We lease end-of-line equipment to small food and household-goods packers, who still stack cartons by hand and struggle to find people for it.
We want a collaborative palletizing robot arm, complete with its stand, controls and vacuum gripper. We would take 200 a year.

1. Lift cartons of 20 kg, at up to half a g, within a working radius of 1,600 mm. The smallest carton is 300 x 200 mm and 150 mm high.
2. Fill two 1,200 x 1,000 mm pallets, one at either side and at most 750 mm apart, lying either way round. Stacks reach 1,600 mm, including 150 mm of pallet. The conveyor comes in at the front.
3. Stack six cartons a minute, each within 3 mm of its place.
4. Work beside people to ISO 10218-1 and ISO/TS 15066. Losing power or air must not drop arm or carton, and a trapped person must be freed without mains.
5. Run from single-phase 220 V at 3 kW at most, and from air at 6 bar, 250 L/min at most, through a 10 mm tube.
6. Protect everything that carries mains or drive power to IP54.
7. Move between customers: at most 430 kg, and 1,650 x 2,200 mm on the floor. Our trucks lift from the side with 100 x 40 mm tines, 660 mm between centres. Floors are up to 10 mm out of level and take M16 anchors.
8. Accept other grippers on an ISO 9409-1 face.
9. Let a fitter exchange the whole arm on site with hand tools and a hoist.
10. Cost us no more than EUR 26,000 each. The maker is a welding and machining shop. Its mill travels 1,000 mm, and no single piece may need tooling above EUR 5,000.

## Design

**The far bottom corner sets the arm**

I start with the carton that is hardest to reach. With pallets 750 mm apart, their long side pointing away and their front edge 580 ahead of the arm's vertical axis, a 300 x 400 carton in the outer front corner has its centre about 1,475 mm from that axis. A 300 x 200 carton's centre can lie 1,536 out. On the bottom layer a 150 mm carton puts the cup lips 300 mm above the floor. The top of the stack puts them at 1,600.

A four-axis linkage arm would keep the gripper level with fewer motors. I choose six axes because all six joints can then share three sizes, and a carton can be tilted clear of its neighbours. A lifting column would extend the height range, but it adds a guide, a drive and a brake. I first see whether a fixed one is enough.

The shoulder axis stands at 1,417 mm, above a cabinet 1,200 high. The upper arm is 830 and the forearm 730. The wrist adds 126 forward, and the sideways offsets leave 220 - 180 + 126 = 166. Stretched, the tool axis is √(1,686² + 166²) = 1,694 mm out. The cup lips hang 359 below the last wrist axis crossing, so at the bottom layer the arm still reaches 1,499 mm, 24 more than the larger carton needs. The small one must be held about 40 off-centre. In the same corner the lips can rise to about 1,858. The fixed column stays.

**Torque at each axis**

J2, the shoulder, is the hard one. With the tool down, the payload alone asks 20 x 9.81 x 1.686 = 331 Nm. Arm and gripper bring that to an estimated 736 Nm, to be confirmed by weighing.

A planetary gear with 3 arcminutes of play would move the tool 1.5 mm at full reach, half the placing tolerance from one joint. I use strain-wave gears of 120:1. At 120 degrees a second the motor then turns at 2,400 rpm.

A closed, uncooled motor can hold about 16 kPa of shear at its air gap. The large rotor is 91 across and 40 long: 16,000 x π/2 x 0.091² x 0.040 = 8.3 Nm. I count on 8; through the gear, at 80% efficiency, that is 768 Nm. I rate the joint at 765 Nm, and 1,070 peak.

- J1 uses the same unit. Its axis is vertical, so it carries inertia and no weight.
- J3 carries 168 Nm of payload with the tool down, and an estimated 356 Nm in all with the tool swung out level. It is rated at 365.
- J4 carries 25 Nm of payload with the tool down, and about 95 in all with the tool out level. J5 sees a similar load if the tool is tilted that far. Both are rated at 96.
- J6 is vertical in work and has the same rating.

Spring brakes on the motor shafts hold 16 x 120 = 1,920 Nm at the shoulder, 720 at the elbow and 144 at the wrist.

**Three cartridges, six housings**

Each joint has a motor cartridge that enters its housing from the output end; brake, encoders and board follow from the rear. Behind the output flange come a crossed-roller bearing, gear, motor, brake, two encoders and drive board. One crossed-roller bearing takes the tilting moment, so no second support is needed. The gear maker must confirm that moment.

The housings are A356, sand-cast, with their ends milled. A die-casting tool would break the tooling limit, and milling each housing from solid would waste most of the block. Sand casting asks for thick walls, and machining wherever something fits. The caps are milled 6061; on the large and medium joints they have fins, and posts that draw heat from the board.

The links are drawn 6061 tubes with turned ends, bonded and screwed. The upper tube is 120 across with a 4 mm wall. Even the full 1,070 Nm gives 1.07 x 10⁶ / 40,900 = 26 MPa in the clear tube. The forearm, 90 across, sees 24 MPa at the elbow's peak.

**A base that fits between pallets**

The base is a T. Its 1,490 mm cross beam lies at the conveyor end, and the part between the pallets is 672 wide over the sensor plates. A heavy slab could stand loose but would use up the mass limit. The welded frame with its column and cabinets, their weight taken on the column's axis, would resist tipping with about 300 x 9.81 x 0.44 = 1,295 Nm, too close to the shoulder's 1,070 Nm peak. Four tabs therefore anchor it.

The side rails are 1,470 long, beyond the mill's travel. Their fork windows are laser-cut in the flat, and the rails are then folded. The windows are 140 x 52, so a tine has 20 mm at each side and 6 above and below.

The column is a 180 mm square box with 6 mm walls. At 1,070 Nm its top tilts by 1.07 x 10⁶ x 1,018 / (210,000 x 20.4 x 10⁶) = 0.00025 rad, or 0.4 mm at the tool. A 120 x 5 box would give about 1.8 mm. Welded, the column is 1,058 long and cannot be laid along the mill. So the arm's mounting plate is machined loose and bolted on over peel shims, which make up for weld distortion.

**Holding a small carton**

The gripper has 63 bellows cups of 45 mm, seven by nine at a pitch of 48. A 300 x 200 carton square under the gripper covers at least 15. At 60 kPa each pulls 95 N, so 1,430 N in all against about 300 N. With cups of 100 mm, such a carton could hang on only one or two. Every cup fitting has a check valve, so uncovered cups do not drain the chamber, which is only 3 mm deep. Two ejectors use 220 L/min. Their check valves and a spring-shut release valve shut the vacuum in when air fails, but corrugated board leaks, and air soon fills so small a chamber.

**Lines and stopping**

Power at 48 V and data run from board to board through the joints' hollow axes. Air runs in an outer hose, because its tubes would not fit the 12 mm wrist bores beside the cores. J1 turns a full turn either way; its lines lie in three loose turns in the foot, except the main air tube, which stands on the axis in a rotary fitting.

On a stop the motors brake the arm, then contactors open and the brakes close. A selector and a guarded button release one joint's brake from a battery, and the board closes it again above 5 degrees a second.

**Building and exchanging it**

The frame and cabinet are welded and coated first, then fitted out. Each joint is assembled on the bench; the arm is built from foot to wrist, the harness is threaded core by core, and the caps close before the gripper goes on. To exchange the arm, the fitter undoes eight M10 screws and one connector, whose cables have slack in the column. The arm weighs about 65 kg, hence the hoist.

**Against the brief**

1. Payload: 20 kg with the tool down isn't shown yet. The estimated 736 Nm leaves only 4% of the shoulder's rating, so the arm has to be weighed and the motor's heat tested before release. Half a g: missed at full reach, where by my estimate it asks about 400 Nm more and 334 are left; J1 and J2, which share a size, need a larger gear and motor, for a peak of 736 + 400 = 1,136 Nm or more, and the large housing has to be laid out anew round them. Radius: met for cup heights from 523 to 1,593 mm; missed outside them, with 1,499 at the lowest layer and 1,597 at the top of the stack. For 1,600 at the lowest layer, on a floor 10 mm lower there, the links must span √(1,600² - 166²) - 126 = 1,465 out and 1,417 - 359 - 300 + 10 = 768 down, which is √(1,465² + 768²) = 1,654 in all; so the upper arm must grow by 100. Stretched out with a full load, that arm would ask about 790 Nm of J2, over its rating, so the larger joints must be rated for that, and for a peak of at least 790 + 400 = 1,190 Nm; and with J2 alone lowered by 60 degrees from the pose drawn, its gripper would strike a side rail. So would that of the arm drawn: its cup lips would come to 1,417 - 1,338 = 79 mm above the floor and 207 from the middle, inside the rail. How far the controller may let the longer arm reach, and J2 and J3 of either arm turn together, has to be worked out first.
2. Pallets and stack: reach met, with 24 mm spare at the lowest far corner for a 300 x 400 carton, 18 on a floor 10 mm lower there, and more with the pallets turned; a 300 x 200 one must be held off-centre there. Clearance of elbow and hose close to the cabinet is to be tested.
3. Rate and placing: to be tested. At full reach the controller must hold the arm to 0.4 g, a limit still to be set, which asks 0.4 / 0.5 x 400 = 320 of the 334 Nm left.
4. Safety: brakes and release are provided; contact forces and stopping are to be tested. Work beside people: missed. At 120 degrees a second the tool axis passes at 3.5 m/s, several times what ISO/TS 15066 allows for contact, so area scanners must slow the arm to a proven speed whenever someone comes near, which costs rate. From where they can see round two full pallets, and at what distance they must act, has to be worked out. Holding a carton without mains: the suction valve keeps its state, so it hangs while air lasts; to be tested. Holding one without air: missed on leaky board. A vacuum pump on the battery must hold it until it is lowered; a leak test on the customers' cartons sizes both. The model below has neither the larger joints nor the longer upper arm, the scanners or the pump yet, and may not be released without them.
5. Air: met, 220 of 250 L/min through a 10 mm tube. Power: to be tested. The 48 V supply can deliver 2,976 W before losses, so the controller must cap it at 2,400, a limit still to be set. With all 240 W of the 24 V supply, and 90% efficiency in both, the mains then give (2,400 + 240) / 0.9 = 2,933 W.
6. IP54: to be tested on arm, rear cabinet and mains plug. The bays ahead of that cabinet have open seams; besides air parts and 24 V leads, the arm's 48 V cable crosses one of them, protected by its sheath alone.
7. Mass: designed for 370 kg; my sum of the pieces comes nearer 383, to be weighed. That is under 430, but the larger joints, longer arm, scanners and pump come on top and have to be added up first. Floor size: met, 1,490 x 1,980 of 1,650 x 2,200. Tines: met, windows of 140 x 52 at 660 between centres for 100 x 40. Anchors: met, slots 18 wide for M16. Levelling: met, 12 mm of range for 10.
8. Tool face: met, ISO 9409-1-63-4-M6. The 80 pattern needs a 100 mm flange, wider than the 96 mm wrist.
9. Exchange: to be tested.
10. Cost: not costed; it must be, for 200 a year and with the changes above, before release. Three joint sizes, sand castings, folded rails and sawn tubes serve it. Tooling: not costed; no piece needs a die-casting tool, but the casting patterns must be quoted against the EUR 5,000.

The weak spots stay open. With a full load swung out level and counted at the cup lips, the shoulder needs about 790 Nm, over its rating. The centre of a 150 mm carton adds 15 Nm, which puts elbow and wrist over theirs too; stacking upright cartons never asks for that pose, so the controller must be set to bar it. The large and medium front plates have only 1.7 mm of metal outside their screw holes, the small ones 1.2, and all rely on being clamped flat; their strength has to be worked out before release. There are also more kinds of screw than a fitter would like.

design.py (build123d, millimetres) builds the pieces and their assembly, and ends with product, the parts list, where each made piece names the folder of its shop programs. Its other words: bodies: what moves as one, the first standing still; joins: how the copies of a body hold; joints: a tree, each at 0 in the pose drawn; after: joints that move first; holds_by: the pair that keeps a setting, or hand, or load; stops: copies that meet at the end of a range; couples: gears, screws, belts and cables; cables: drawn only; order: each copy with the way it comes from, and how far; show: about six seconds of the product at work; stands: false if it is held, hung or bolted down; mounted: what a wall, door or bench holds; yearly: how many are made in a year; spec: the ratings, loads, sizes and flows of such a product; drives: what moves each axis; tools: tool points with their payload. Part 1 of 5:

FILE: design.py
"""Collaborative palletizing station: a six-axis arm for 20 kg on a fixed column, with cabinet, base and vacuum gripper."""

from dataclasses import dataclass
from functools import cache
from math import atan2, ceil, cos, degrees, hypot, radians, sin, sqrt, tan

from build123d import *


# ---------------------------------------------------------------- sizes

# Metric screws
PITCH = {2: 0.4, 3: 0.5, 4: 0.7, 5: 0.8, 6: 1, 8: 1.25, 10: 1.5, 12: 1.75, 16: 2}
TAP_DRILL = {3: 2.5, 4: 3.3, 5: 4.2, 6: 5, 8: 6.8, 10: 8.5, 12: 10.2, 16: 14}
CLEARANCE = {3: 3.4, 4: 4.5, 5: 5.5, 6: 6.6, 8: 9, 10: 11, 12: 13.5, 16: 17.5}
CAP_HEAD = {3: 5.5, 4: 7, 5: 8.5, 6: 10, 8: 13, 10: 16, 12: 18}
BUTTON_HEAD = {3: 5.7, 4: 7.6, 5: 9.5, 6: 10.5, 10: 17.5}
HEX_KEY = {3: 2.5, 4: 3, 5: 4, 6: 5, 8: 6, 10: 8, 12: 10}
SUNK_HEAD = 2.24  # ISO 10642 head, in thread diameters
CLINCH = {4: (5.4, 7.9, 2), 5: (6.4, 8.7, 2), 6: (8.7, 11, 4)}  # self-clinching nuts: hole, body, height
RIVET_NUT = {6: (9, 15, 6), 10: (13, 21, 8)}  # hole, length, start of the thread
G18, G14 = 9.728, 13.157  # ISO 228 G1/8 and G1/4
PIPE_PITCH, PIPE_DRILL = {G18: 0.907, G14: 1.337}, {G18: 8.8, G14: 11.8}
O_GROOVE, O_RADIAL, O_AXIAL = {1: 1.5, 1.5: 2, 2: 2.65}, 0.8, 0.75  # an O-ring's groove: width by cord; depths, in cords

FIT = 0.04  # play of a pilot or a bonded seat, on the diameter
SPIGOT_FIT = 0.06  # of a link in its collar; a dowel clocks it, and the screws draw the play out
CLOSE_FIT, GROUND_FIT = 0.02, 0.01  # of the pilots that centre wave generator and encoders
LOCATE = 0.1  # of a dowel that only clocks a piece
LEAD_IN = 0.5

SHOULDER_Z = 1417
UPPER_ARM, FOREARM = 830, 730
HEADING, UPPER_ARM_RISE, FOREARM_FALL = 22, 31.5, 56.5
JOINT_GAP = 2  # between a housing and the next link; the face seal's lip stands in it
PARTING_SLANT = 10  # of the caps
GASKET, GASKET_GAP = 1, 0.8  # free, and as its screws squeeze it
FIN_PITCH, FIN_SLOT, FIN_REACH = 14, 9, 10
CAP_SCREW_ANGLE = 25
HEAD_SINK = 0.5  # of a countersunk head under a round face
LEDGE = 4  # that a spigot stops on
BEARING_LIP, BEARING_FLOAT, JOURNAL = 1.5, 0.2, 0.007  # inner rings are pressed on k5; outer rings slide in, and find their place before their bond sets
END_TURN_BORE, AIR_GAP = 2, 0.5  # over the stator's bore; round the rotor
ROTOR_COLLAR = (3, 1.5)  # on the motor shaft, behind the rotor: over its bore, width
SPACER, BOARD, PIN_LENGTH, PILLAR_THREAD = 3.5, 1.6, 3, 10  # under the drive board; a socket's pins; in the brake, for the board's screws
ENCODER_RING, ENCODER_GAP, CARRIER_WEB, RING_COLLAR = 3.5, 0.5, 3, 4  # the motor's ring; at both rings; under the reader; wall round a set screw
SET_SCREW = (2, 3)
NOSE, PILOT, PILOT_GROOVE = 3, 8.5, 4.5  # length of the pilots in wave generator and output bearing; where the second has its O-ring
SPLINE_RIM, BRAKE_RIM = 2.5, 1.5  # that centre the front plate, and the brake and encoder carrier
TUBE_PRESS, TUBE_CHAMFER = 0.03, 0.4  # of the cable tube, in the output flange
SEAL_GROOVE = (1, 4.15, 2.5)  # for the face seal, in an output flange's rim: from its face, width, depth
SEAL_FOOT, SEAL_STRETCH, SEAL_BEAD, LIP_BEND = 1.8, 0.2, 0.3, 0.6  # height in the groove; how far foot, bead and lip give when fitted
CAP_THREAD, DOWEL_DEPTH, DOWEL_PRESS, DOWEL_PLAY = 12, 12, 0.03, 0.02
CAP_DOWEL, ZERO_MARK = (3, 10), (2, 1, 5)  # diameter, length; diameter, depth, from the output end
BRIDGES = {"U": (-34, 3.5), "V": (-34, -4.5), "W": (-5.5, 16)}  # left ends of the half bridges on the small board; they spread with its size
HEAT_PAD, PAD_GAP, SWITCH_HEIGHT, SWITCHES_AT = (24, 8, 4), 3, 1, 17  # between the switches and a finned cap; their middle from a bridge's left end
CABLE_BEND = 3.15  # in diameters
SIGNAL_LEAD, THERMISTOR_LEAD = 3, 1.5
SIGNAL_SOCKET, TERMINAL_HOLE = (8, 4.5, 6), 1.85  # six contacts at a pitch of 1, with the plug in; for a bus terminal's pins
TIE_BAR, TIE_HOLE, TIE = (10, 3), 3.4, (2.5, 0.85)  # width and thickness of the bar that the harness is tied to, and of its cable ties
MOTOR_WAY, BRAKE_WAY, ENCODER_WAY, TUBE_WAY = 135, 217, 240, 270  # round the axis from the branch, where the leads run


@dataclass(frozen=True)
class Pole:
    """One pole of the 48 V bus: a screw terminal on the board, and on the core a ring lug DIN 46234, which passes the cable tubes alone."""

    name: str
    screw: tuple  # thread, length
    block: tuple  # side, height
    pins: tuple  # in a row, from the first to the last
    lug: tuple  # ring, from the screw to the barrel's end, barrel, thickness
    core: float
    spread: float  # from the middle between the two poles

    height = property(lambda p: p.block[1] + p.lug[2] / 2)  # of the core over the board
    pitch = property(lambda p: (p.core + SIGNAL_LEAD) / 2 + 0.5)  # from a core to the signal lead, along the way


ARM_POLE = Pole("Arm", screw=(5, 6), block=(10, 6), pins=(3, 8.87), lug=(10, 16, 7, 1.1), core=5, spread=6.8)
WRIST_POLE = Pole("Wrist", screw=(3, 4), block=(7, 4), pins=(2, 5.87), lug=(6, 11, 4, 0.8), core=2.7, spread=5.2)


@dataclass(frozen=True)
class Size:
    """One size of joint. Z runs along its axis from the output to the cap, X along the branch; the origin is where they cross."""

    name: str
    # housing and cap
    neck: float  # diameter of the output end and of the branch
    crown: float  # width at the cap
    back: float  # axis to the flat back
    corner: float  # radius of the back's corners
    out: float  # origin to the output end
    branch: float  # axis to the branch's end
    top: float  # origin to the cap's face
    brim: float  # the cap's height over the branch
    edge: float  # radius round the cap's face, and of the blend at the branch
    panel: float  # sunk square in the cap's face
    fins: int
    cap_screw: tuple  # thread, length
    # inside
    wall: float
    rim: float
    roof: float
    collar: float  # bore of the branch
    collar_depth: float
    collar_screws: tuple  # count, thread, length, distance from the end
    collar_pitch: float  # degrees; the screws stand in two fans, clear of the crown
    dowel: tuple  # in each collar and output flange: diameter, length
    spigot_wall: float
    web: float  # of the output flange
    output_screws: tuple  # count, thread, length, circle
    pilot: float
    pilot_ring: tuple  # O-rings on the output flange and in the front plate: bore, cord
    plate_ring: tuple
    gear: float  # outside of the gear unit
    race: float  # of the crossed rollers
    race_width: float
    cup: tuple  # flexspline: diameter, length
    spline: float  # width of the circular spline
    gear_screws: tuple  # count, thread, length, circle
    gear_dowel: tuple
    register: float  # of the front plate in the circular spline
    plate: float  # flange of the front plate
    flange: float  # flange of the sleeve
    shoulder: float  # width of the ring in the housing
    sleeve: float
    stator: tuple  # outside, bore, stack, end turns
    rotor: tuple  # bore, length of its seat on the shaft
    boss: float  # of the front plate, round its bearing
    seal: tuple  # outside, width
    front: tuple  # bearing: number, bore, outside, width
    rear: tuple
    nose: float
    cam_screws: tuple  # count, thread, length, circle
    square: float  # brake hub, across flats
    tail: float
    bore: float  # of the motor shaft
    tube: tuple  # outside, bore
    tube_seal: float  # width
    brake: tuple  # outside, length
    brake_screws: tuple  # count, thread, length, circle
    ring: float  # encoder rings
    ring_bearing: tuple
    board: float
    poles: tuple  # of the bus, toward the branch and toward the cable tube
    lugs_at: float  # from the axis, where the cores from the cable tube end
    motor_core: float
    window: tuple  # in the sleeve, for the motor's cores: width, from the axis
    motor_plug: tuple  # length, width, height, pin
    plug_height: float  # over the board
    drop: float  # from the axis, where the harness runs down to the branch

    z_out = property(lambda j: -j.out)
    z_cup = property(lambda j: j.z_out + j.race_width)
    z_gear = property(lambda j: j.z_cup + j.cup[1])
    z_spline = property(lambda j: j.z_gear - j.spline)
    z_cam = property(lambda j: j.z_gear - 1)
    z_plate = property(lambda j: j.z_gear + j.plate)
    z_seat = property(lambda j: j.z_plate + j.flange)
    z_chamber = property(lambda j: j.z_seat + j.shoulder)
    z_front = property(lambda j: j.z_gear + j.seal[1] + BEARING_LIP)
    z_stack = property(lambda j: j.z_front + j.front[3] + 1)
    z_stack_end = property(lambda j: j.z_stack + j.stator[2])
    z_rear = property(lambda j: j.z_stack_end + j.stator[3] + 1)
    z_window = property(lambda j: j.z_stack_end + 1)
    z_brake = property(lambda j: j.z_rear + j.rear[3] + BEARING_LIP)
    z_pillars = property(lambda j: j.z_brake + j.brake[1])
    z_tail = property(lambda j: j.z_pillars + ENCODER_GAP + ENCODER_RING)
    z_web = property(lambda j: j.z_tail + ENCODER_GAP)
    z_ring_bearing = property(lambda j: j.z_web + 1)
    z_reader = property(lambda j: j.z_web + CARRIER_WEB)
    z_board = property(lambda j: j.z_reader + BOARD + SPACER)
    z_tube = property(lambda j: (j.z_out - j.web + 2, j.z_board + 3))
    z_race = property(lambda j: j.z_cup - 0.4 * j.race_width)  # the rollers lie behind the gear screws' counterbores
    z_head = property(lambda j: j.z_out + 1.5 + j.gear_screws[1])  # under the heads of the gear screws
    collar_dowel = property(lambda j: j.web - JOINT_GAP + j.dowel[0] / 2 + 1)  # from the collar's end, beyond the output flange's web

    def parting(self, x):
        """Height of the housing's slanted rim at x."""
        return self.top - self.brim - (self.crown / 2 - x) * tan(radians(PARTING_SLANT))


LARGE = Size(
    "Large", neck=172, crown=186, back=88, corner=62, out=102, branch=116, top=106, brim=13, edge=5, panel=98, fins=8, cap_screw=(4, 16),
    wall=6, rim=12, roof=5, collar=154, collar_depth=22, collar_screws=(16, 8, 20, 12), collar_pitch=22.5, dowel=(8, 16), spigot_wall=12, web=10, output_screws=(8, 10, 25, 92), pilot=48,
    gear=155, race=120, race_width=22, cup=(114, 57), spline=19, gear_screws=(16, 6, 100, 141), gear_dowel=(5, 24), register=151, plate=6, flange=8, shoulder=20, sleeve=129,
    stator=(124, 92, 40, 6), rotor=(78, 22), boss=74.5, seal=(62, 7), front=(6810, 50, 65, 7), rear=(6808, 40, 52, 7), nose=32, cam_screws=(4, 4, 16, 41), square=34, tail=32, bore=25,
    tube=(24, 21), tube_seal=4, brake=(118, 22), brake_screws=(3, 4, 30, 100), ring=64, ring_bearing=(6706, 30, 37, 4), board=120,
    poles=(ARM_POLE, ARM_POLE), lugs_at=33, motor_core=4, window=(24, 40), motor_plug=(16, 22, 8, 3), plug_height=11, drop=66, pilot_ring=(44, 2), plate_ring=(120, 2),
)
MEDIUM = Size(
    "Medium", neck=142, crown=150, back=73, corner=50, out=88, branch=90, top=88, brim=11, edge=4, panel=78, fins=6, cap_screw=(4, 16),
    wall=5, rim=10, roof=4, collar=126, collar_depth=18, collar_screws=(12, 6, 16, 10), collar_pitch=27, dowel=(6, 14), spigot_wall=10, web=8, output_screws=(8, 8, 20, 72), pilot=40,
    gear=135, race=100, race_width=18, cup=(102, 51), spline=17, gear_screws=(12, 6, 90, 121), gear_dowel=(5, 24), register=131, plate=4, flange=8, shoulder=19, sleeve=109,
    stator=(104, 75, 29, 6), rotor=(62, 16), boss=60.5, seal=(52, 5), front=(6708, 40, 50, 6), rear=(6707, 35, 44, 5), nose=28, cam_screws=(4, 3, 12, 34), square=30, tail=29, bore=24,
    tube=(22, 19), tube_seal=4, brake=(96, 19), brake_screws=(3, 4, 25, 84), ring=56, ring_bearing=(6705, 25, 32, 4), board=120,
    poles=(ARM_POLE, WRIST_POLE), lugs_at=23, motor_core=2.7, window=(17, 32), motor_plug=(12, 15, 6, 2.2), plug_height=9, drop=57, pilot_ring=(36, 2), plate_ring=(105, 2),
)
SMALL = Size(
    "Small", neck=96, crown=102, back=56, corner=40, out=63, branch=61, top=60, brim=8, edge=3, panel=52, fins=0, cap_screw=(3, 10),
    wall=4.5, rim=8, roof=3, collar=84, collar_depth=13, collar_screws=(12, 4, 12, 7), collar_pitch=27, dowel=(4, 10), spigot_wall=7, web=6, output_screws=(8, 5, 12, 46), pilot=24,
    gear=85, race=60, race_width=12, cup=(64, 34), spline=10, gear_screws=(12, 4, 55, 75), gear_dowel=(3, 14), register=82, plate=3, flange=4, shoulder=11, sleeve=67,
    stator=(63, 47, 20, 3), rotor=(38, 12), boss=42.5, seal=(37, 4), front=(6706, 30, 37, 4), rear=(6705, 25, 32, 4), nose=20, cam_screws=(4, 3, 12, 25), square=21, tail=20, bore=15,
    tube=(14, 12), tube_seal=3, brake=(63, 11), brake_screws=(3, 3, 16, 54), ring=42, ring_bearing=(6703, 17, 23, 4), board=80,
    poles=(WRIST_POLE, WRIST_POLE), lugs_at=17, motor_core=1.9, window=(15, 21), motor_plug=(10, 12, 5, 1.6), plug_height=5.5, drop=39, pilot_ring=(21, 1.5), plate_ring=(66, 1),
)

# Tubes and their ends
UPPER_TUBE, FORE_TUBE, TUBE_WALL = 120, 90, 4
TUBE_LAP, BOND_LINE = 40, 0.15
TUBE_SCREWS = (4, 5, 10, 20)  # count, thread, length, distance from the end
SHOULDER_END = (LARGE, UPPER_TUBE, 6, 8)  # joint size, tube, ring, cone
UPPER_END = (MEDIUM, UPPER_TUBE, 4, 3)
FORE_END = (MEDIUM, FORE_TUBE, 4, 8)
WRIST_END = (SMALL, FORE_TUBE, 1.5, 0.5)
ELBOW_TOP, ELBOW_ROUND, ELBOW_DOME = 72, 26, 14  # closed end of the elbow piece

# Hose and straps
HOSE, GLAND_THREAD, GLAND_HEIGHT = 30, 32, 26
HOSE_BOSS = (46, 6)  # on J1's cap, where the hose turns with the shoulder
STRAP_WIDTH, STRAP_WALL, STRAP_SLIT, STRAP_LUG, EYE_WIDTH = 16, 9, 2, 14, 22
EYE_WALL = 5
UPPER_STRAPS, UPPER_EYE, UPPER_EYE_LEAN = (347, 646), 135, 30  # along the link; from its axis to the hose; toward the forearm's side
FORE_STRAPS, FORE_EYE = (210, 550), 88
STEM_STRAP, STEM_EYE, STEM_EYE_ANGLE = 62, 78, -102

# Foot
MOUNT_Z = 1230
FOOT_D, FOOT_FLATS, FOOT_FLANGE = 250, 210, 20
FOOT_CIRCLE, FOOT_SPREAD, FOOT_THREAD, FOOT_DOWEL = 215, 14, 17, 8
FOOT_HEIGHT = SHOULDER_Z - LARGE.out - JOINT_GAP - MOUNT_Z
FOOT_DOWELS, FOOT_SLOT = [(0, -95), (0, 95)], 10  # the second stands in a slot
FOOT_FLOOR, BASE_THREAD, BASE_PLUG = 6, 50, (18, 20, 75)  # the connector's barrel; the ends of socket and plug under the foot
COIL_TURNS, COIL_BEND, COIL_FAN = 3, 16, 25  # of the harness in the foot; degrees between its lines where they part
COIL_RADII = (45, 50.5, 55.5, 60.5, 66)

# Tool flange ISO 9409-1-63-4-M6, stem and gripper
ISO_D, ISO_CIRCLE, ISO_PILOT, ISO_DOWEL = 80, 63, 40, 6
TOOL_LENGTH, TOOL_COLLAR, TOOL_SOCKET = 38, 27, 20
STEM_D, STEM_BORE, STEM_LENGTH, STEM_FLANGE, STEM_CIRCLE = 45, 20, 174, 10, 32.5
STEM_PLATE = (164, 70, 10)
STEM_THREAD, MANIFOLD_THREADS = 13, (12, 10)
CUP_PITCH, CUP_COLUMNS, CUP_ROWS = 48, 7, 9
CUP_D, CUP_HEIGHT, FITTING_HEX, FITTING_HEIGHT = 45, 28, 17, 8
NIPPLE, BARB = (10, 6), (14, 1, 5)  # in a cup's neck: diameter, length; under the neck: diameter, to its crest, to its tip
MANIFOLD = (CUP_PITCH * CUP_COLUMNS, CUP_PITCH * CUP_ROWS, 32)  # with its lid
MANIFOLD_LID, MANIFOLD_FLOOR, MANIFOLD_RIB, MANIFOLD_CORNER, BAY_CORNER = 1, 2, 3, 4, 5.5
CHAMBER, MANIFOLD_RIM, PILLAR, POST, CUP_PLATE = 3, 5, 12, 8, 3  # the chamber is shallow, so that it empties and fills quickly
PORT_WALL, PORT_THREAD, SCREW_BOSS = 3, 8, 15  # the bosses for the cup plate's screws end so far over the gasket
SIDE_PORTS, CHECK_VALVE, EJECTOR_HEIGHT = 190, 20, 68
SIDE_PORT = (7, 10, 5)  # depth of thread and drill; bore down to the chamber
HOSE_CUFF, HOSE_END_THREAD = (40, 30), 6  # over the stem strap's eye, and under it
STEM_SCREWS = [(x, y) for x in (-72, 72) for y in (-24, 24)]
PILLARS = STEM_SCREWS + [(x, y) for x in (-72, 72) for y in (-120, 120)]
GRIPPER_DOWEL, MANIFOLD_DOWELS = (4, 10), [(-24, 24), (24, -24)]
RIM_SCREWS = [(x, y) for x in (-163, 163) for y in (-168, -72, 72, 168)] + [(x, y) for x in (-72, 72) for y in (-211, 211)]
EJECTORS, BLOW_VALVE, VACUUM_SWITCH = [(-92, -168), (-52, -168)], (-12, -120), (50, -60)
PORTS = {**dict.fromkeys([*EJECTORS, VACUUM_SWITCH], G18), BLOW_VALVE: G14}
BLOW_PASSAGE = 8

# Base
FRAME_Z, FRAME_H, FRAME_WALL, FRAME_CORNER = 25, 120, 4, 8
BEAM_LENGTH, BEAM_W, BEAM_FRONT = 1490, 160, -740
BASE_W, BASE_REAR, RAIL_W = 660, 990, 100
SIDE_W = 130  # of the side rails, which are folded, and so wider inside than they are deep
END_CAP, DECK = 3, 3
FRAME_TOP = FRAME_Z + FRAME_H
DECK_Z = FRAME_TOP + DECK
RAIL_LENGTH = BASE_REAR - RAIL_W - BEAM_FRONT - BEAM_W
MEMBER_LENGTH = BASE_W - 2 * SIDE_W
LEVELLER, LEVELLER_HEX = (16, 70, 55), (17, 13)  # a levelling foot: thread, sole, height; across flats and top of its hexagon
LEVEL_POST, POST_HOLE, POST_THREAD, POST_BEVEL = 32, 33, 36, 3  # it stands inside the box section
LEVEL_RANGE = (-2, 10)
TAB_W, TAB_T, TAB_HEIGHT, TAB_REACH, TAB_SLOT = 120, 6, 110, 125, (18, 40)
FRONT_TABS, REAR_TABS = 600, 240
TAB_SCREWS = [(x, z) for x in (-30, 30) for z in (45, 88)]
BEAM_BORE, LINK_PLATE, LINK_Z = (-315, 70), (330, 50, 3), 95
LINK_SCREWS, LINK_BOLTS = [(x, LINK_Z) for x in (-85, 85)], [(x, LINK_Z) for x in (-145, 145)]
DECK_SCREWS = [(x, -530) for x in (-60, 60)]
SENSOR_Y, SENSOR_Z, SENSOR_THREAD, SENSOR_LENGTH = -530, 60, 18, 50  # it looks at the corner block of a pallet EN 13698
SENSOR_PLATE, SENSOR_SCREWS, SENSOR_PORT = (76, 40, 6), [(-26, 0), (26, 0)], 32  # sensor, nut and plug come out through the port
FORKS, FORK_WINDOW = (-330, 330), (140, 52, 10)  # for tines of 100 x 40

# Column
COLUMN, COLUMN_WALL = 180, 6
COLUMN_PAD, COLUMN_FOOT = (250, 20, 380), (330, 230, 20)
COLUMN_BOLTS = [(x, y) for x in (-135, 135) for y in (-80, 0, 80)]
TOP_PLATE, TOP_BORE = (240, 240, 25), 70
TOP_BOLTS, TOP_COUNTERBORE = [(x, y) for x in (-104, 104) for y in (-104, 104)], (20, 13)  # the top plate is machined loose and bolted on
COLUMN_HEAD, SHIM = 20, (30, 13, 2)  # a shim round each bolt is peeled until the plate lies on all four
HEAD_Z = MOUNT_Z - TOP_PLATE[2] - SHIM[2]
COLUMN_LENGTH = HEAD_Z - COLUMN_HEAD - FRAME_TOP - COLUMN_FOOT[2]
CABLE_PORT, CABLE_PORT_Z = 25, 900  # through column and bulkhead
WIDE_PORT = 40  # in bulkhead, floor and deck

# Cabinet
SHEET, BEND = 2, 2
CAB_W, CAB_FRONT, CAB_REAR, CAB_TOP, CAB_CORNER = 380, -385, 930, 1200, 40
RIDGE_Y, EAVES_Z = 485, 990
SEAM, SEAM_GAP = 125, 1
SLOPE = degrees(atan2(CAB_TOP - EAVES_Z, CAB_REAR - RIDGE_Y))
CAB_IN = CAB_W / 2 - SHEET
STRIP = (50, 1030, 3)  # behind the seams
COVER_SCREWS = [(y, z) for y in (-111, 111) for z in (220, 1128)]
BULKHEAD_Y = SEAM + STRIP[0] / 2 + 2
FRONT_FLOOR_SCREWS = [(x, y) for x in (-160, 160) for y in (-320, -250)]
REAR_FLOOR_SCREWS = [(x, y) for x in (-100, 140) for y in (260, 820)]
TRAY, TRAY_Z, TRAY_FRAME = (260, 590, 170), 480, 17
TRAY_SCREWS = [(x, z) for x in (-139, 139) for z in (-208, 0, 208)] + [(x, z) for x in (-115, 0, 115) for z in (-304, 304)]
TRAY_DRAIN = (95, 25, 16)  # x, from the mouth, diameter
SOCKETS = [(x, z) for x in (-90, 5) for z in (-265, -215, -160)]
REGULATOR, AIR_VALVE, PRESSURE_SWITCH = (-15, 20), (-62, 135), (-25, 215)
AIR_INLET, SOCKET_HEIGHT, SOCKET_PLUG = (-95, -20, 30), 32, 40  # from the regulator
AIR_PORT = (75, 255)
DOOR_FRONT, DOOR_REAR, DOOR_SILL, DOOR_HEAD, DOOR_GAP, DOOR_DEPTH = 212, 890, 200, 35, 3, 15
HINGES, HINGE, HINGE_SCREWS = (330, 685, 1040), (64, 68, 6), (20, 20)
DOOR_SEAL, DOOR_EARTH = (8, 8, 1.5, 1.2), (270, 660)  # from the opening's edge, width, squeeze, wall; stud
LATCH_Y, LATCH_Z = 850, 715
DOOR_BARS, DOOR_BAR = ("Sill bar", "Keeper", "Slope bar", "Head bar", "Hinge bar"), (20, 16, 3)  # angles round the opening: legs and wall
LATCH_INNER = -SHEET - DOOR_BAR[1]  # the cam's face lies behind the keeper
CAM_SQUARE, CAM, CAM_RAMP = 8, 3, (5, 2)
LATCH_FLATS, LATCH_TAIL, LATCH_THREAD = 20, 90, 7.5  # on the barrel; from there down to the escutcheon's screw, and its thread
PANEL_HOLE, PANEL_THREAD, KEY_NOTCH = 22.5, 22, (3.2, 24.1)  # IEC 60947-5-1; the notch's width, and the size over hole and notch
LAMP, LAMPS = (58, 24), [(-110, 375), (110, 375)]
ROOF_SCREWS = [(-120, 215), (120, 215)]
CORD, CORD_THREAD = 11, 20
SCREEN, SCREEN_AT = (270, 200), 170  # down the slope
SCREEN_SCREWS = [(x, y) for x in (-127, 127) for y in (-92, 92)]
BUTTONS, STOP_BUTTON = [(-120, 360), (-60, 360), (0, 360)], (110, 370)
RELEASE_BUTTON, SELECTOR = (-120, 430), (-60, 430)  # they let one joint's brake go
ISOLATOR, MAINS_GLAND, FAN, FAN_Z = (0, 860), (120, 220), 150, 380
PLUG_D, PLUG_AT = 56, (0, 1060)
FAN_HOLE, FAN_DEPTH, VENT_DEPTH = 126, 45, 18
FAN_SCREWS = [(x, y) for x in (-66, 66) for y in (-66, 66)]
VENT_AT = (330, 1080)  # outlet filter in the left wall
BACK_PLATE, BACK_PLATE_AT = (620, 740, 20), (545, 600)
CONTROLLER, CONTROLLER_AT = (300, 200, 130), (-120, 230)
SUPPLY, SUPPLY_AT = (280, 180, 65), (-120, -230)
RESISTOR, RESISTOR_AT = (165, 60, 30), (180, -230)
BUFFER, BUFFER_AT = (200, 70, 130), (180, -328)
CONVERTER, CONVERTER_AT = (60, 90, 36), (165, 235)
RAIL, RAIL_SCREWS = 560, (-265, 265)  # EN 60715 top-hat rail 35 x 7.5
RAIL_UNITS = {  # place, width, height, depth
    "Breaker": (-225, 36, 85, 70), "Control supply": (-160, 63, 125, 113), "Arm fuse": (-113, 27, 85, 70),
    "PLC": (70, 130, 90, 75), "Safety relay": (145, 17.5, 100, 90), "Terminal row": (195, 80, 55, 45),
}
CONTACTORS, CONTACTOR = (-76, -30), (45, 85, 90)
BOX, BOX_AT = (210, 170, 64), (-5, -207)
BOX_SIDE_SCREWS = [(y, z) for y in (-38, 32) for z in (22, 42)]
BOX_FLOOR_SCREWS = [(x, y) for x in (-70, 70) for y in (-45, 45)]
BOX_SOCKET, BOX_TERMINALS = (-62, 30), (38, 30)
TERMINAL_SCREWS = [(x, z) for x in (-12, 12) for z in (-10, 10)]

# ---------------------------------------------------------------- skeleton

UP = Vector(0, 0, 1)
AHEAD = Vector(cos(radians(HEADING)), sin(radians(HEADING)), 0)
ASIDE = AHEAD.cross(UP)
RISE = AHEAD * cos(radians(UPPER_ARM_RISE)) + UP * sin(radians(UPPER_ARM_RISE))
FALL = AHEAD * cos(radians(FOREARM_FALL)) - UP * sin(radians(FOREARM_FALL))


def step(j):
    """From one housing's origin to the next one's."""
    return j.out + JOINT_GAP + j.branch


AT_J1 = Plane((0, 0, SHOULDER_Z), ASIDE, UP)
AT_J2 = Plane(AT_J1.origin + ASIDE * step(LARGE), RISE, ASIDE)
AT_J3 = Plane(AT_J2.origin + RISE * UPPER_ARM, -RISE, ASIDE)
AT_ELBOW = Plane(AT_J3.origin - ASIDE * step(MEDIUM), FALL, -ASIDE)
AT_J4 = Plane(AT_ELBOW.origin + FALL * FOREARM, -FALL, -ASIDE)
AT_J5 = Plane(AT_J4.origin + ASIDE * step(SMALL), -ASIDE, -AHEAD)
AT_J6 = Plane(AT_J5.origin + AHEAD * step(SMALL), -AHEAD, UP)


def branch_of(j, at=Plane.XY):
    """The collar of a branch: origin in its mouth, Z out of it."""
    return Plane(at.origin + at.x_dir * j.branch, at.y_dir, at.x_dir)


def elbow_inlet(at=Plane.XY):
    return Plane(at.origin - at.z_dir * MEDIUM.branch, at.x_dir, -at.z_dir)


AT_FOOT = Plane.XY.offset(MOUNT_Z + FOOT_HEIGHT)
AT_TOOL = Plane(AT_J6.origin - UP * (SMALL.out + JOINT_GAP))
AT_STEM = AT_TOOL.offset(-TOOL_LENGTH)
AT_MANIFOLD = AT_STEM.offset(-STEM_LENGTH - STEM_PLATE[2])
AT_CUP_PLATE = AT_MANIFOLD.offset(-MANIFOLD[2] - GASKET_GAP - CUP_PLATE)
TOOL_POINT = AT_CUP_PLATE.origin - UP * (FITTING_HEIGHT + CUP_HEIGHT)


@dataclass
class Joint:
    name: str
    size: Size
    number: int  # among the joints of its size
    at: Plane  # the housing
    collar: Plane  # of the link that the output flange carries
    housing_body: str
    output_body: str
    range: tuple
    cap: str

    @property
    def output(self):
        return Plane(self.at.origin, self.collar.x_dir, self.at.z_dir)

    def copies(self, piece, count=1):
        return [f"{self.size.name} {piece}-{self.number * count + k + 1}" for k in range(count)]

    def copy(self, piece):
        return self.copies(piece)[0]


ELBOW_BEND = UPPER_ARM_RISE + FOREARM_FALL
JOINTS = J1, J2, J3, J4, J5, J6 = (
    Joint("J1", LARGE, 0, AT_J1, AT_FOOT, "shoulder", "station", (-360, 360), "Hose cap-1"),
    Joint("J2", LARGE, 1, AT_J2, branch_of(LARGE, AT_J1), "upper arm", "shoulder", (-360, 360), "Large cap-1"),
    Joint("J3", MEDIUM, 0, AT_J3, elbow_inlet(AT_ELBOW), "upper arm", "forearm", (ELBOW_BEND - 160, ELBOW_BEND + 160), "Medium cap-1"),
    Joint("J4", SMALL, 0, AT_J4, branch_of(SMALL, AT_J5), "forearm", "wrist 1", (-360, 360), "Small cap-1"),
    Joint("J5", SMALL, 1, AT_J5, branch_of(SMALL, AT_J6), "wrist 1", "wrist 2", (-360, 360), "Small cap-2"),
    Joint("J6", SMALL, 2, AT_J6, AT_TOOL, "wrist 2", "tool", (-360, 360), "Small cap-3"),
)
AT_SHOULDER_END, AT_UPPER_END = branch_of(LARGE, AT_J2), branch_of(MEDIUM, AT_J3)
AT_FORE_END, AT_WRIST_END = branch_of(MEDIUM, AT_ELBOW), branch_of(SMALL, AT_J4)
COLLARS = {  # in the dark castings
    LARGE: [J2.collar, AT_SHOULDER_END],
    MEDIUM: [AT_UPPER_END, J3.collar, AT_FORE_END],
    SMALL: [AT_WRIST_END, J4.collar, J5.collar],
}
AT_UPPER_TUBE, AT_FORE_TUBE = AT_SHOULDER_END.offset(sum(SHOULDER_END[2:])), AT_FORE_END.offset(sum(FORE_END[2:]))
UPPER_TUBE_LENGTH = UPPER_ARM - LARGE.branch - MEDIUM.branch - sum(SHOULDER_END[2:] + UPPER_END[2:])
FORE_TUBE_LENGTH = FOREARM - MEDIUM.branch - SMALL.branch - sum(FORE_END[2:] + WRIST_END[2:])
UPPER_EYE_WAY = ASIDE.cross(RISE) * cos(radians(UPPER_EYE_LEAN)) - ASIDE * sin(radians(UPPER_EYE_LEAN))
AT_UPPER_STRAPS = [Plane(AT_J2.origin + RISE * s, UPPER_EYE_WAY, RISE) for s in UPPER_STRAPS]
AT_FORE_STRAPS = [Plane(AT_ELBOW.origin + FALL * s, ASIDE.cross(FALL), FALL) for s in FORE_STRAPS]
AT_STEM_STRAP = AT_STEM.offset(-STEM_STRAP).rotated((0, 0, STEM_EYE_ANGLE))

# Faces of the station: Z points out of each, and Y up or away from the viewer
ROOF_TOP = Plane.XY.offset(CAB_TOP)
ROOF_SLOPE = Plane((0, RIDGE_Y, CAB_TOP), (1, 0, 0), (0, sin(radians(SLOPE)), cos(radians(SLOPE))))
REAR_FACE = Plane((0, CAB_REAR, 0), (-1, 0, 0), (0, 1, 0))
RIGHT_FACE = Plane.YZ.offset(CAB_W / 2)
LEFT_FACE = Plane((-CAB_W / 2, 0, 0), (0, -1, 0), (-1, 0, 0))
TRAY_MOUTH = Plane((0, CAB_FRONT, TRAY_Z), (1, 0, 0), (0, -1, 0))
TRAY_BACK = TRAY_MOUTH.offset(SHEET - TRAY[2])
BACK_PLATE_FACE = Plane((BACK_PLATE[2] - CAB_IN, *BACK_PLATE_AT), (0, 1, 0), (1, 0, 0))
BEAM_FACE = Plane.XZ.offset(-BEAM_FRONT)
AT_BOX = Plane((*BOX_AT, CAB_TOP))
BOX_FRONT = Plane(AT_BOX.origin + Vector(0, -BOX[1] / 2, SHEET), (1, 0, 0), (0, -1, 0))
AT_TABS = [Plane((x, BEAM_FRONT, 0)) for x in (-FRONT_TABS, FRONT_TABS)] + [Plane((x, BASE_REAR, 0), (-1, 0, 0), UP) for x in (-REAR_TABS, REAR_TABS)]

# ---------------------------------------------------------------- sketches, patterns and holes

ABOVE = (Align.CENTER, Align.CENTER, Align.MIN)
BELOW = (Align.CENTER, Align.CENTER, Align.MAX)


def half_section(*corners):
    """A sketch to revolve about Z, from corners (diameter, z) or (diameter, z, chamfer)."""
    spots, points = [Vector(c[0] / 2, c[1]) for c in corners], []
    for k, (corner, spot) in enumerate(zip(corners, spots)):
        neighbours = (spots[k - 1], spots[(k + 1) % len(spots)])
        points += [spot + (n - spot).normalized() * corner[2] for n in neighbours] if len(corner) > 2 else [spot]
    with BuildSketch(Plane.XZ) as section:
        Polygon(*points, align=None)
    return section.sketch


def ring_section(outside, bore, z0, z1):
    return half_section((bore, z0), (outside, z0), (outside, z1), (bore, z1))


def inset(points, by, closed=False):
    """The polyline that runs at a distance to the left of points."""
    spots, out = [Vector(*p) for p in points], []
    left = lambda a, b: UP.cross(b - a).normalized()
    for k, spot in enumerate(spots):
        before = left(spots[k - 1], spot) if k or closed else None
        after = left(spot, spots[(k + 1) % len(spots)]) if k + 1 < len(spots) or closed else None
        a, b = before if before is not None else after, after if after is not None else before
        out.append(spot + (a + b) * (by / (1 + a.dot(b))))
    return out


def bent_section(plane, points, thickness=SHEET, radius=BEND):
    """Section of bent sheet whose outside runs through points, turning left at each bend."""
    inside = inset(points, thickness)
    with BuildSketch(plane) as section:
        with BuildLine():
            FilletPolyline(*points, radius=radius + thickness)
            FilletPolyline(*inside, radius=radius)
            Line(points[0], inside[0])
            Line(points[-1], inside[-1])
        make_face()
    return section.sketch


def pan(corners, depth, relief=0):
    """A sheet pan with open corners: its outside lies on z = 0 within corners (anticlockwise), its sides rise to depth."""
    flat, turn = inset(corners, BEND + SHEET, closed=True), BEND + SHEET
    with BuildPart() as part:
        with BuildSketch():
            Polygon(*flat, align=None)
        extrude(amount=SHEET)
        for a, b in zip(flat, flat[1:] + flat[:1]):
            way = (b - a).normalized()
            side = bent_section(Plane(a + way * relief, way.cross(UP), -way), [(-1, 0), (turn, 0), (turn, depth)])
            extrude(side, amount=(b - a).length - 2 * relief, dir=way)
    return part.part


def oblong(length, width):
    return [(-length / 2, -width / 2), (length / 2, -width / 2), (length / 2, width / 2), (-length / 2, width / 2)]


def circle_points(count, circle, start=0):
    return [(circle / 2 * cos(radians(start + 360 * k / count)), circle / 2 * sin(radians(start + 360 * k / count))) for k in range(count)]


def screw_circle(screws, turned=0.5):
    """The points of (count, thread, length, circle), turned by that part of a pitch."""
    return circle_points(screws[0], screws[3], turned * 360 / screws[0])


def spots(plane, points, z=0, down=False):
    """Places at points of a plane, z off it; down turns them over."""
    return [plane.location * Location((*p, z), (180 * down, 0, 0)) for p in points]


def radial(count, radius, z, start, at=Plane.XY):
    """Places round the Z of at, each with its own Z pointing outward."""
    return [at.location * Rot(0, 0, start + 360 * k / count) * Location((radius, 0, z), (0, 90, 0)) for k in range(count)]


def collar_spots(j, diameter, at=Plane.XY):
    count, _, _, distance = j.collar_screws
    return [spot for k in range(count // 2) for spot in radial(2, diameter / 2, -distance, j.collar_pitch * (k + 0.5 - count / 4), at)]


def collar_dowel_spots(j, at=Plane.XY, inward=0):
    return radial(1, j.neck / 2 - inward, -j.collar_dowel, 0, at)


def dowel_slot_depth(j):
    return j.collar_depth - j.collar_dowel + j.dowel[0] / 2 + 0.5


def tube_spots(diameter, z, at=Plane.XY):
    return radial(TUBE_SCREWS[0], diameter / 2, z, 45, at)


def drill(places, diameter, depth):
    with Locations(*places):
        Cylinder(diameter / 2, depth, align=BELOW, mode=Mode.SUBTRACT)


def tap(places, thread, depth):
    """Blind threads; the drill goes three pitches deeper."""
    drill(places, thread, depth)
    drill(places, TAP_DRILL[thread], depth + 3 * PITCH[thread])


def countersink(places, thread, depth, sink=0):
    """Clearance holes for ISO 10642 heads that lie sink under the face."""
    mouth, hole = SUNK_HEAD * thread + 2 * sink + 1, CLEARANCE[thread]
    drill(places, hole, depth)
    with Locations(*[place * Pos(0, 0, 0.5) for place in places]):
        Cone(hole / 2, mouth / 2, (mouth - hole) / 2, align=BELOW, mode=Mode.SUBTRACT)


def cut_collar(j, at):
    """The bore that takes a spigot, with its radial screws and the dowel that clocks it."""
    bore = half_section((0, 0), (j.collar + 2, 0), (j.collar, -1), (j.collar, -j.collar_depth), (0, -j.collar_depth))
    revolve(at * bore, Axis(at.origin, at.z_dir), mode=Mode.SUBTRACT)
    countersink(collar_spots(j, j.neck, at), j.collar_screws[1], (j.neck - j.collar) / 2 + 2, HEAD_SINK)
    drill(collar_dowel_spots(j, at), j.dowel[0] - DOWEL_PRESS, (j.neck - j.collar) / 2 + 1)


def cut_spigot(j, at):
    """Threads for the collar's screws, and the slot that slides over its dowel."""
    drill(collar_spots(j, j.collar, at), j.collar_screws[1], j.spigot_wall + 1)
    with Locations(at.location * Pos((j.collar - j.spigot_wall) / 2, 0, -j.collar_depth)):
        Box(j.spigot_wall + 2, j.dowel[0] + DOWEL_PLAY, dowel_slot_depth(j), align=ABOVE, mode=Mode.SUBTRACT)


def spigot_corners(j, z):
    """The end of a spigot whose collar has its mouth at z, from the inside to the outside."""
    return (j.collar - 2 * j.spigot_wall, z - j.collar_depth, LEAD_IN), (j.collar - SPIGOT_FIT, z - j.collar_depth, 1)


def crown_wire(j, z, less=0):
    """The outline of cap and rim: round toward the branch, squarer at the back."""
    half, back, corner = j.crown / 2 - less, j.back - less, j.corner - less
    x, y, bulge = corner - back, half - corner, corner * sqrt(0.5)
    runs = (
        [(0, -half), (half, 0), (0, half)], [(0, half), (x, half)], [(x, half), (x - bulge, y + bulge), (-back, y)],
        [(-back, y), (-back, -y)], [(-back, -y), (x - bulge, -y - bulge), (x, -half)], [(x, -half), (0, -half)],
    )
    return Wire([(Edge.make_line if len(run) == 2 else Edge.make_three_point_arc)(*[(*p, z) for p in run]) for run in runs])


def crown_outline(j, z, less=0):
    return Sketch([Face(crown_wire(j, z, less))])


def flare(j, diameter, z0, z1, less=0):
    """The barrel, from a circle at z0 to the crown's outline at z1."""
    turns = (-90, 90, 105, 165, 195, 255, 270)
    spot = lambda angle: (diameter / 2 * cos(radians(angle)), diameter / 2 * sin(radians(angle)), z0)
    neck = Wire([Edge.make_three_point_arc(spot(a), spot((a + b) / 2), spot(b)) for a, b in zip(turns, turns[1:])])
    return Solid.make_loft([neck, crown_wire(j, z1, less)], ruled=True)


def parting_plane(j, above=0):
    slant = radians(PARTING_SLANT)
    return Plane((0, 0, j.parting(0)), (cos(slant), 0, sin(slant)), (-sin(slant), 0, cos(slant))).offset(above)


def cap_screw_points(j):
    """Two in front and two in the back's corners, in the middle of the rim."""
    r, a, k = (j.crown - j.rim) / 2, radians(CAP_SCREW_ANGLE), j.corner - j.rim / 2
    rear = (j.corner - j.back - k * cos(radians(55)), j.crown / 2 - j.corner + k * sin(radians(55)))
    return [(round(x, 1), round(side * y, 1)) for x, y in ((r * cos(a), r * sin(a)), rear) for side in (-1, 1)]


def cap_dowel_points(j):
    return [(0, side * (j.crown - j.rim) / 2) for side in (-1, 1)]


def cap_screw_seat(j, x):
    """Height of the floor under a cap screw's head."""
    return round(j.parting(x) + j.brim - j.cap_screw[0] - 0.3, 1) if x < 0 else j.top - j.cap_screw[0] - 1.2


def back_at(j, y):
    """x of the crown's back at y."""
    beyond = max(abs(y) - (j.crown / 2 - j.corner), 0)
    return j.corner - j.back - sqrt(j.corner**2 - beyond**2)


FOOT_BOLTS = [(round(x, 1), round(y, 1)) for side in (-1, 1) for x, y in circle_points(4, FOOT_CIRCLE, 45 + side * FOOT_SPREAD)]
ISO_SCREWS, ISO_PIN = circle_points(4, ISO_CIRCLE, 45), [(ISO_CIRCLE / 2, 0)]
STEM_FOOT_SCREWS, STEM_DOWELS = circle_points(4, STEM_CIRCLE), circle_points(2, STEM_CIRCLE, 45)
CUPS = [(CUP_PITCH * (i - (CUP_COLUMNS - 1) / 2), CUP_PITCH * (k - (CUP_ROWS - 1) / 2)) for i in range(CUP_COLUMNS) for k in range(CUP_ROWS)]
BETWEEN_CUPS = [(CUP_PITCH * (i - CUP_COLUMNS / 2), CUP_PITCH * (k - CUP_ROWS / 2)) for i in range(1, CUP_COLUMNS) for k in range(1, CUP_ROWS)]
POSTS = [(x, y) for x, y in BETWEEN_CUPS if (x, y) not in PILLARS and hypot(x - BLOW_VALVE[0], y - BLOW_VALVE[1]) > G14]
LEVEL = Plane.XY

# ---------------------------------------------------------------- arm: castings, caps and tubes


def saddle(part, j):
    """The edges where the branch runs into the barrel."""
    on_branch = lambda point: abs(hypot(point.Y, point.Z) - j.neck / 2) < 0.01 and point.X < j.branch - 1
    return [edge for edge in part.edges() if edge.geom_type != GeomType.LINE and on_branch(edge @ 0.5)]


@cache
def housing_skin(j):
    """The outside of a housing: a barrel that flares to the cap, and its branch."""
    with BuildPart() as skin:
        add(flare(j, j.neck, j.z_out, j.parting(-j.back) - 2))
        extrude(crown_outline(j, j.parting(-j.back) - 2), amount=j.top)
        with BuildSketch(Plane.YZ):
            Circle(j.neck / 2)
        extrude(amount=j.branch)
        fillet(saddle(skin, j), j.edge)
    return skin.part


def cable_notch(j, z, reach):
    """The harness passes the housing's inner ring between two gear screws."""
    width = 2 * j.poles[0].core + SIGNAL_LEAD + 3
    return Solid.make_box(reach, width, j.z_chamber - z, Plane((0, -width / 2, z)))


@cache
def housing_chamber(j):
    """The cored room behind the gear and in the branch."""
    with BuildPart() as room:
        with BuildSketch(Plane.YZ):
            Circle(j.collar / 2 - LEDGE)
        extrude(amount=j.branch)
        revolve(ring_section(max(j.neck - 2, j.gear + 7), 0, j.z_out, j.z_chamber), Axis.Z, mode=Mode.SUBTRACT)
        add(cable_notch(j, j.z_seat, j.branch - j.collar_depth + 2))
        add(flare(j, j.neck - 2 * j.wall, j.z_chamber, j.parting(-j.back) - 4, j.rim))
        extrude(crown_outline(j, j.parting(-j.back) - 4, j.rim), amount=j.top + 10)
    return room.part


def cap_thread_spots(j):
    return [Pos(x, y, j.parting(x) + 1) for x, y in cap_screw_points(j)]


def gear_dowel_points(j):
    return circle_points(1, j.gear_screws[3], 180)


def gear_dowel_reach(j):
    """Into the housing, and as far into the circular spline."""
    return (j.gear_dowel[1] - j.plate - j.flange) / 2


def zero_mark_spots(j):
    """The dowel in the next link's collar stands beside it at the joint's zero."""
    return radial(1, j.neck / 2 + 1, j.z_out + ZERO_MARK[2], 90)

@cache
def make_housing(j):
    with BuildPart() as part:
        add(housing_skin(j))
        add(housing_chamber(j), mode=Mode.SUBTRACT)
        split(bisect_by=parting_plane(j), keep=Keep.BOTTOM)
        seats = half_section((0, j.z_out), (j.gear + 2 * LEAD_IN, j.z_out), (j.gear, j.z_out + LEAD_IN), (j.gear, j.z_seat), (j.sleeve, j.z_seat), (j.sleeve, j.z_chamber), (0, j.z_chamber))
        revolve(seats, Axis.Z, mode=Mode.SUBTRACT)
        drill(spots(LEVEL, screw_circle(j.gear_screws), j.z_seat, down=True), j.gear_screws[1], j.shoulder)
        cut_collar(j, branch_of(j))
        tap(cap_thread_spots(j), j.cap_screw[0], CAP_THREAD)
        drill(spots(LEVEL, gear_dowel_points(j), j.z_seat, down=True), j.gear_dowel[0] + LOCATE, gear_dowel_reach(j) + 1)
        drill(spots(LEVEL, cap_dowel_points(j), j.parting(0) + 1), CAP_DOWEL[0] - DOWEL_PRESS, CAP_DOWEL[1] / 2 + 2)
        drill(zero_mark_spots(j), ZERO_MARK[0], ZERO_MARK[1] + 1)
    return part.part


def domed_section(corners, less=0):
    """Half the elbow's barrel: corners (diameter, z) up from the axis, then the closed end."""
    r, z = MEDIUM.crown / 2 - less, ELBOW_TOP - less
    with BuildSketch(Plane.XZ) as section:
        with BuildLine():
            Polyline(*[(d / 2, height) for d, height in corners], (r, z))
            TangentArc((0, z + ELBOW_DOME), (r, z), tangent=(1, 0))
            Line((0, z + ELBOW_DOME), corners[0])
        make_face()
        fillet(section.vertices().sort_by(Axis.X)[-1], ELBOW_ROUND - less)
    return section.sketch


@cache
def elbow_skin():
    j = MEDIUM
    with BuildPart() as skin:
        revolve(domed_section([(0, -j.branch), (j.neck, -j.branch), (j.neck, j.collar_depth - j.branch)]), Axis.Z)
        with BuildSketch(Plane.YZ):
            Circle(j.neck / 2)
        extrude(amount=j.branch)
    return skin.part


@cache
def elbow_chamber():
    j = MEDIUM
    mouth, z = j.collar - 2 * LEDGE, j.collar_depth + 6 - j.branch
    with BuildPart() as room:
        revolve(domed_section([(0, -j.branch), (mouth, -j.branch), (mouth, z), (j.neck - 2 * j.wall, z + 14)], j.wall), Axis.Z)
        with BuildSketch(Plane.YZ):
            Circle(mouth / 2)
        extrude(amount=j.branch)
    return room.part


@cache
def make_elbow():
    with BuildPart() as part:
        add(elbow_skin())
        add(elbow_chamber(), mode=Mode.SUBTRACT)
        cut_collar(MEDIUM, elbow_inlet())
        cut_collar(MEDIUM, branch_of(MEDIUM))
    return part.part


def fin_outline(j, z):
    """The cap's outline with its fins; the slots' roots are round."""
    reach = j.fins * FIN_PITCH / 2
    with BuildSketch(Plane.XY.offset(z)) as outline:
        with Locations((-FIN_REACH, 0)):
            add(crown_outline(j, 0))
        Rectangle(2 * j.crown, 2 * reach, mode=Mode.INTERSECT)
        add(crown_outline(j, 0))
        with Locations(*[(round(back_at(j, y), 1) + 1 - 15, y) for y in (k * FIN_PITCH - reach for k in range(j.fins + 1))]):
            SlotOverall(30, FIN_SLOT, mode=Mode.SUBTRACT)
    return outline.sketch


def cap_room(j, z):
    return crown_outline(j, z, j.rim)


def pad_points(j):
    spread = j.board / SMALL.board
    return [(spread * x + SWITCHES_AT, spread * y) for x, y in BRIDGES.values()]


def post_face(j):
    return j.z_board + BOARD + SWITCH_HEIGHT + PAD_GAP


def heat_posts(j, z):
    """They lead the half bridges' heat into a finned cap."""
    (x, u), (_, v), w = pad_points(j)
    with BuildSketch(Plane.XY.offset(z)) as posts:
        with Locations((x, (u + v) / 2)):
            RectangleRounded(HEAT_PAD[0] + 2, u - v + HEAT_PAD[1] + 2, 3)
        with Locations(w):
            RectangleRounded(HEAT_PAD[0] + 2, HEAT_PAD[1] + 2, 3)
    return posts.sketch


@cache
def make_heat_pad():
    """Drawn free."""
    with BuildPart() as part:
        Box(*HEAT_PAD)
    return part.part


def cap_panel(j):
    with BuildSketch(Plane.XY.offset(j.top)) as panel:
        RectangleRounded(j.panel, j.panel, 4)
    return panel.sketch


@cache
def make_cap(j):
    low, thread = j.parting(-j.back - FIN_REACH) - 2, j.cap_screw[0]
    with BuildPart() as part:
        extrude(crown_outline(j, j.top), amount=low - j.top)
        fillet(part.edges().group_by(Axis.Z)[-1], j.edge)
        if j.fins:
            extrude(fin_outline(j, low), amount=j.top - j.edge - low)
            extrude(fin_outline(j, low), amount=j.top - low, mode=Mode.INTERSECT)
        extrude(cap_room(j, low), amount=j.top - j.roof - low, mode=Mode.SUBTRACT)
        if j.fins:
            extrude(heat_posts(j, post_face(j)), amount=j.top - j.roof - post_face(j))
        extrude(cap_panel(j), amount=-1, mode=Mode.SUBTRACT)
        split(bisect_by=parting_plane(j, GASKET_GAP), keep=Keep.TOP)
        for x, y in cap_screw_points(j):
            drill([Pos(x, y, j.top)], CLEARANCE[thread], j.top - low)
            drill([Pos(x, y, j.top)], CAP_HEAD[thread] + 0.5, j.top - cap_screw_seat(j, x))
        drill(spots(LEVEL, cap_dowel_points(j), j.parting(0) + CAP_DOWEL[1] / 2 + 1), CAP_DOWEL[0] + LOCATE, CAP_DOWEL[1])
    return part.part


@cache
def make_hose_cap():
    """J1's cap, with a boss for the hose's gland."""
    j = LARGE
    with BuildPart() as part:
        add(make_cap(j))
        revolve(ring_section(HOSE_BOSS[0], 0, j.top - j.roof, j.top + HOSE_BOSS[1]), Axis.Z)
        drill([Pos(0, 0, j.top + HOSE_BOSS[1])], GLAND_THREAD, HOSE_BOSS[1] + j.roof)
    return part.part


@cache
def make_cap_gasket(j):
    """Flat, on z = 0; it lies on the slanted rim."""
    stretch = 1 / cos(radians(PARTING_SLANT))
    with BuildPart() as part:
        with BuildSketch():
            for less, mode in ((0.2, Mode.ADD), (j.rim + 0.2, Mode.SUBTRACT)):
                half, back = j.crown / 2 - less, (j.back - less) * stretch
                front = half * (stretch - 1)
                with BuildLine():
                    ThreePointArc((front, -half), (front + half, 0), (front, half))
                    FilletPolyline((front, half), (-back, half), (-back, -half), (front, -half), radius=j.corner - less)
                make_face(mode=mode)
        extrude(amount=GASKET)
        drill(spots(LEVEL, [(x * stretch, y) for x, y in cap_screw_points(j)], GASKET), j.cap_screw[0] + 1, GASKET)
        drill(spots(LEVEL, cap_dowel_points(j), GASKET), CAP_DOWEL[0] + 1, GASKET)
    return part.part


def foot_slot(z):
    with BuildSketch(Plane.XY.offset(z)) as slot:
        with Locations(FOOT_DOWELS[1]):
            SlotOverall(FOOT_SLOT, FOOT_DOWEL + DOWEL_PLAY, rotation=90)
    return slot.sketch


@cache
def make_foot():
    """Z = 0 at the collar's mouth; its floor carries the base socket."""
    j, z = LARGE, FOOT_FLANGE - FOOT_HEIGHT
    bore, hole, floor = j.collar - 2 * LEDGE, BASE_THREAD + 0.5, FOOT_FLOOR - FOOT_HEIGHT
    with BuildPart() as part:
        revolve(half_section((hole, -FOOT_HEIGHT, LEAD_IN), (FOOT_D, -FOOT_HEIGHT, 1), (FOOT_D, z, 1), (j.neck, z, 2), (j.neck, 0, LEAD_IN), (bore, 0), (bore, floor, 2), (hole, floor)), Axis.Z)
        Box(FOOT_FLATS, FOOT_FLATS, FOOT_HEIGHT, align=BELOW, mode=Mode.INTERSECT)
        cut_collar(j, LEVEL)
        drill(spots(LEVEL, FOOT_BOLTS, z), CLEARANCE[10], FOOT_FLANGE)
        drill(spots(LEVEL, FOOT_DOWELS[:1], -FOOT_HEIGHT, down=True), FOOT_DOWEL + DOWEL_PLAY, DOWEL_DEPTH)
        extrude(foot_slot(-FOOT_HEIGHT), amount=DOWEL_DEPTH, mode=Mode.SUBTRACT)
    return part.part


def make_base_socket():
    """Z = 0 under the foot's floor, pointing down."""
    barrel, end, _ = BASE_PLUG
    with BuildPart() as part:
        revolve(half_section((0, -barrel), (BASE_THREAD, -barrel, LEAD_IN), (BASE_THREAD, 0), (60, 0), (60, 4), (BASE_THREAD, 4), (BASE_THREAD, end), (0, end)), Axis.Z)
    return part.part


def make_base_plug():
    _, start, end = BASE_PLUG
    with BuildPart() as part:
        revolve(half_section((0, start), (58, start, 1), (58, start + 20, 1), (BASE_THREAD, start + 20), (BASE_THREAD, end - 15), (40, end), (0, end)), Axis.Z)
    return part.part


@cache
def make_tube_end(end):
    """Spigot in the branch, bright ring, and a plug that is bonded in the tube; z = 0 at the collar's mouth."""
    j, tube, ring, cone = end
    plug, seat = tube - 2 * TUBE_WALL - 2 * BOND_LINE, ring + cone
    wide = j.collar - 2 * j.spigot_wall
    bore, inside = (wide, []) if plug - wide > 11 else (plug - 14, [(plug - 14, 0), (wide, -3)])
    outside = [(j.neck, 0), (j.neck, ring - 1), (j.neck - 2, ring), (tube + 2 * min(cone, 7), ring), (tube, seat)]
    with BuildPart() as part:
        revolve(half_section(*spigot_corners(j, 0), (j.collar - SPIGOT_FIT, 0), *outside, (plug, seat), (plug, seat + TUBE_LAP, 1), (bore, seat + TUBE_LAP, LEAD_IN), *inside), Axis.Z)
        cut_spigot(j, LEVEL)
        drill(tube_spots(plug, seat + TUBE_SCREWS[3]), TUBE_SCREWS[1], (plug - bore) / 2 + 1)
    return part.part


def tube_screw_spots(diameter, length, at=LEVEL):
    return tube_spots(diameter, TUBE_SCREWS[3], at) + tube_spots(diameter, length - TUBE_SCREWS[3], at)


@cache
def make_tube(diameter, length):
    with BuildPart() as part:
        revolve(ring_section(diameter, diameter - 2 * TUBE_WALL, 0, length), Axis.Z)
        countersink(tube_screw_spots(diameter, length), TUBE_SCREWS[1], TUBE_WALL + 1, HEAD_SINK)
    return part.part


def lug_turn(tube):
    """The lugs lie in the arm's plane, wherever the eye leans."""
    return -UPPER_EYE_LEAN if tube == UPPER_TUBE else 0


def strap_screw(tube, side=1):
    """Where the clamp screw's head (side 1) or its nut (-1) bears."""
    return Rot(0, 0, lug_turn(tube)) * Location((-tube / 2 - STRAP_WALL - 5.5, side * STRAP_LUG / 2, 0), (-90 * side, 0, 0))


@cache
def make_strap(tube, eye):
    """A collar round the tube, with an eye for the hose; only one of its two lugs is slit."""
    at_eye = Pos(eye, 0, EYE_WIDTH - STRAP_WIDTH / 2)
    with BuildPart() as part:
        with BuildSketch():
            Circle(tube / 2 + STRAP_WALL)
            Rectangle(eye, 16, align=(Align.MIN, Align.CENTER))
            with Locations(Rot(0, 0, lug_turn(tube))):
                Rectangle(tube + 2 * (STRAP_WALL + 11), STRAP_LUG)
                Rectangle(tube, STRAP_SLIT, align=(Align.MAX, Align.CENTER), mode=Mode.SUBTRACT)
            Circle(tube / 2 + 0.05, mode=Mode.SUBTRACT)
        extrude(amount=STRAP_WIDTH / 2, both=True)
        with Locations(at_eye):
            Cylinder(HOSE / 2 + 1 + EYE_WALL, EYE_WIDTH, align=BELOW)
        drill([at_eye], GLAND_THREAD + 0.5, EYE_WIDTH)
        drill([strap_screw(tube)], CLEARANCE[4], STRAP_LUG)
    return part.part


# ---------------------------------------------------------------- arm: inside a joint, all in the housing's coordinates


def output_collar(j):
    return Plane.XY.offset(j.z_out - JOINT_GAP)


def output_dowel_points(j):
    return circle_points(1, j.output_screws[3])


def flange_section(j):
    """The output flange before its grooves; its hub holds the cable tube all through the output bearing."""
    z, (tube, tube_bore) = j.z_out, j.tube
    return half_section(
        *spigot_corners(j, z - JOINT_GAP), (j.collar - SPIGOT_FIT, z, LEAD_IN), (j.pilot - FIT, z), (j.pilot - FIT, z + PILOT), (j.pilot - 2, z + PILOT + 2), (j.pilot - 2, j.z_cup, LEAD_IN),
        (tube, j.z_cup, LEAD_IN), (tube, j.z_tube[0]), (tube_bore, j.z_tube[0]), (tube_bore, z - j.web), (j.collar - 2 * j.spigot_wall, z - j.web))


def flange_grooves(j):
    """For the O-ring on the pilot and for the face seal: outside, floor, from z, to z."""
    cord, (land, width, depth), z = j.pilot_ring[1], SEAL_GROOVE, j.z_out
    return (j.pilot, j.pilot - 2 * O_RADIAL * cord, z + PILOT_GROOVE, z + PILOT_GROOVE + O_GROOVE[cord]), (j.collar, j.collar - 2 * depth, z - land - width, z - land)


@cache
def make_output_flange(j):
    z = j.z_out
    with BuildPart() as part:
        revolve(flange_section(j), Axis.Z)
        for groove in flange_grooves(j):
            revolve(ring_section(*groove), Axis.Z, mode=Mode.SUBTRACT)
        drill(spots(LEVEL, screw_circle(j.output_screws), z), CLEARANCE[j.output_screws[1]], j.web)
        drill(spots(LEVEL, output_dowel_points(j), z), j.dowel[0] - DOWEL_PRESS, j.web)
        cut_spigot(j, output_collar(j))
    return part.part
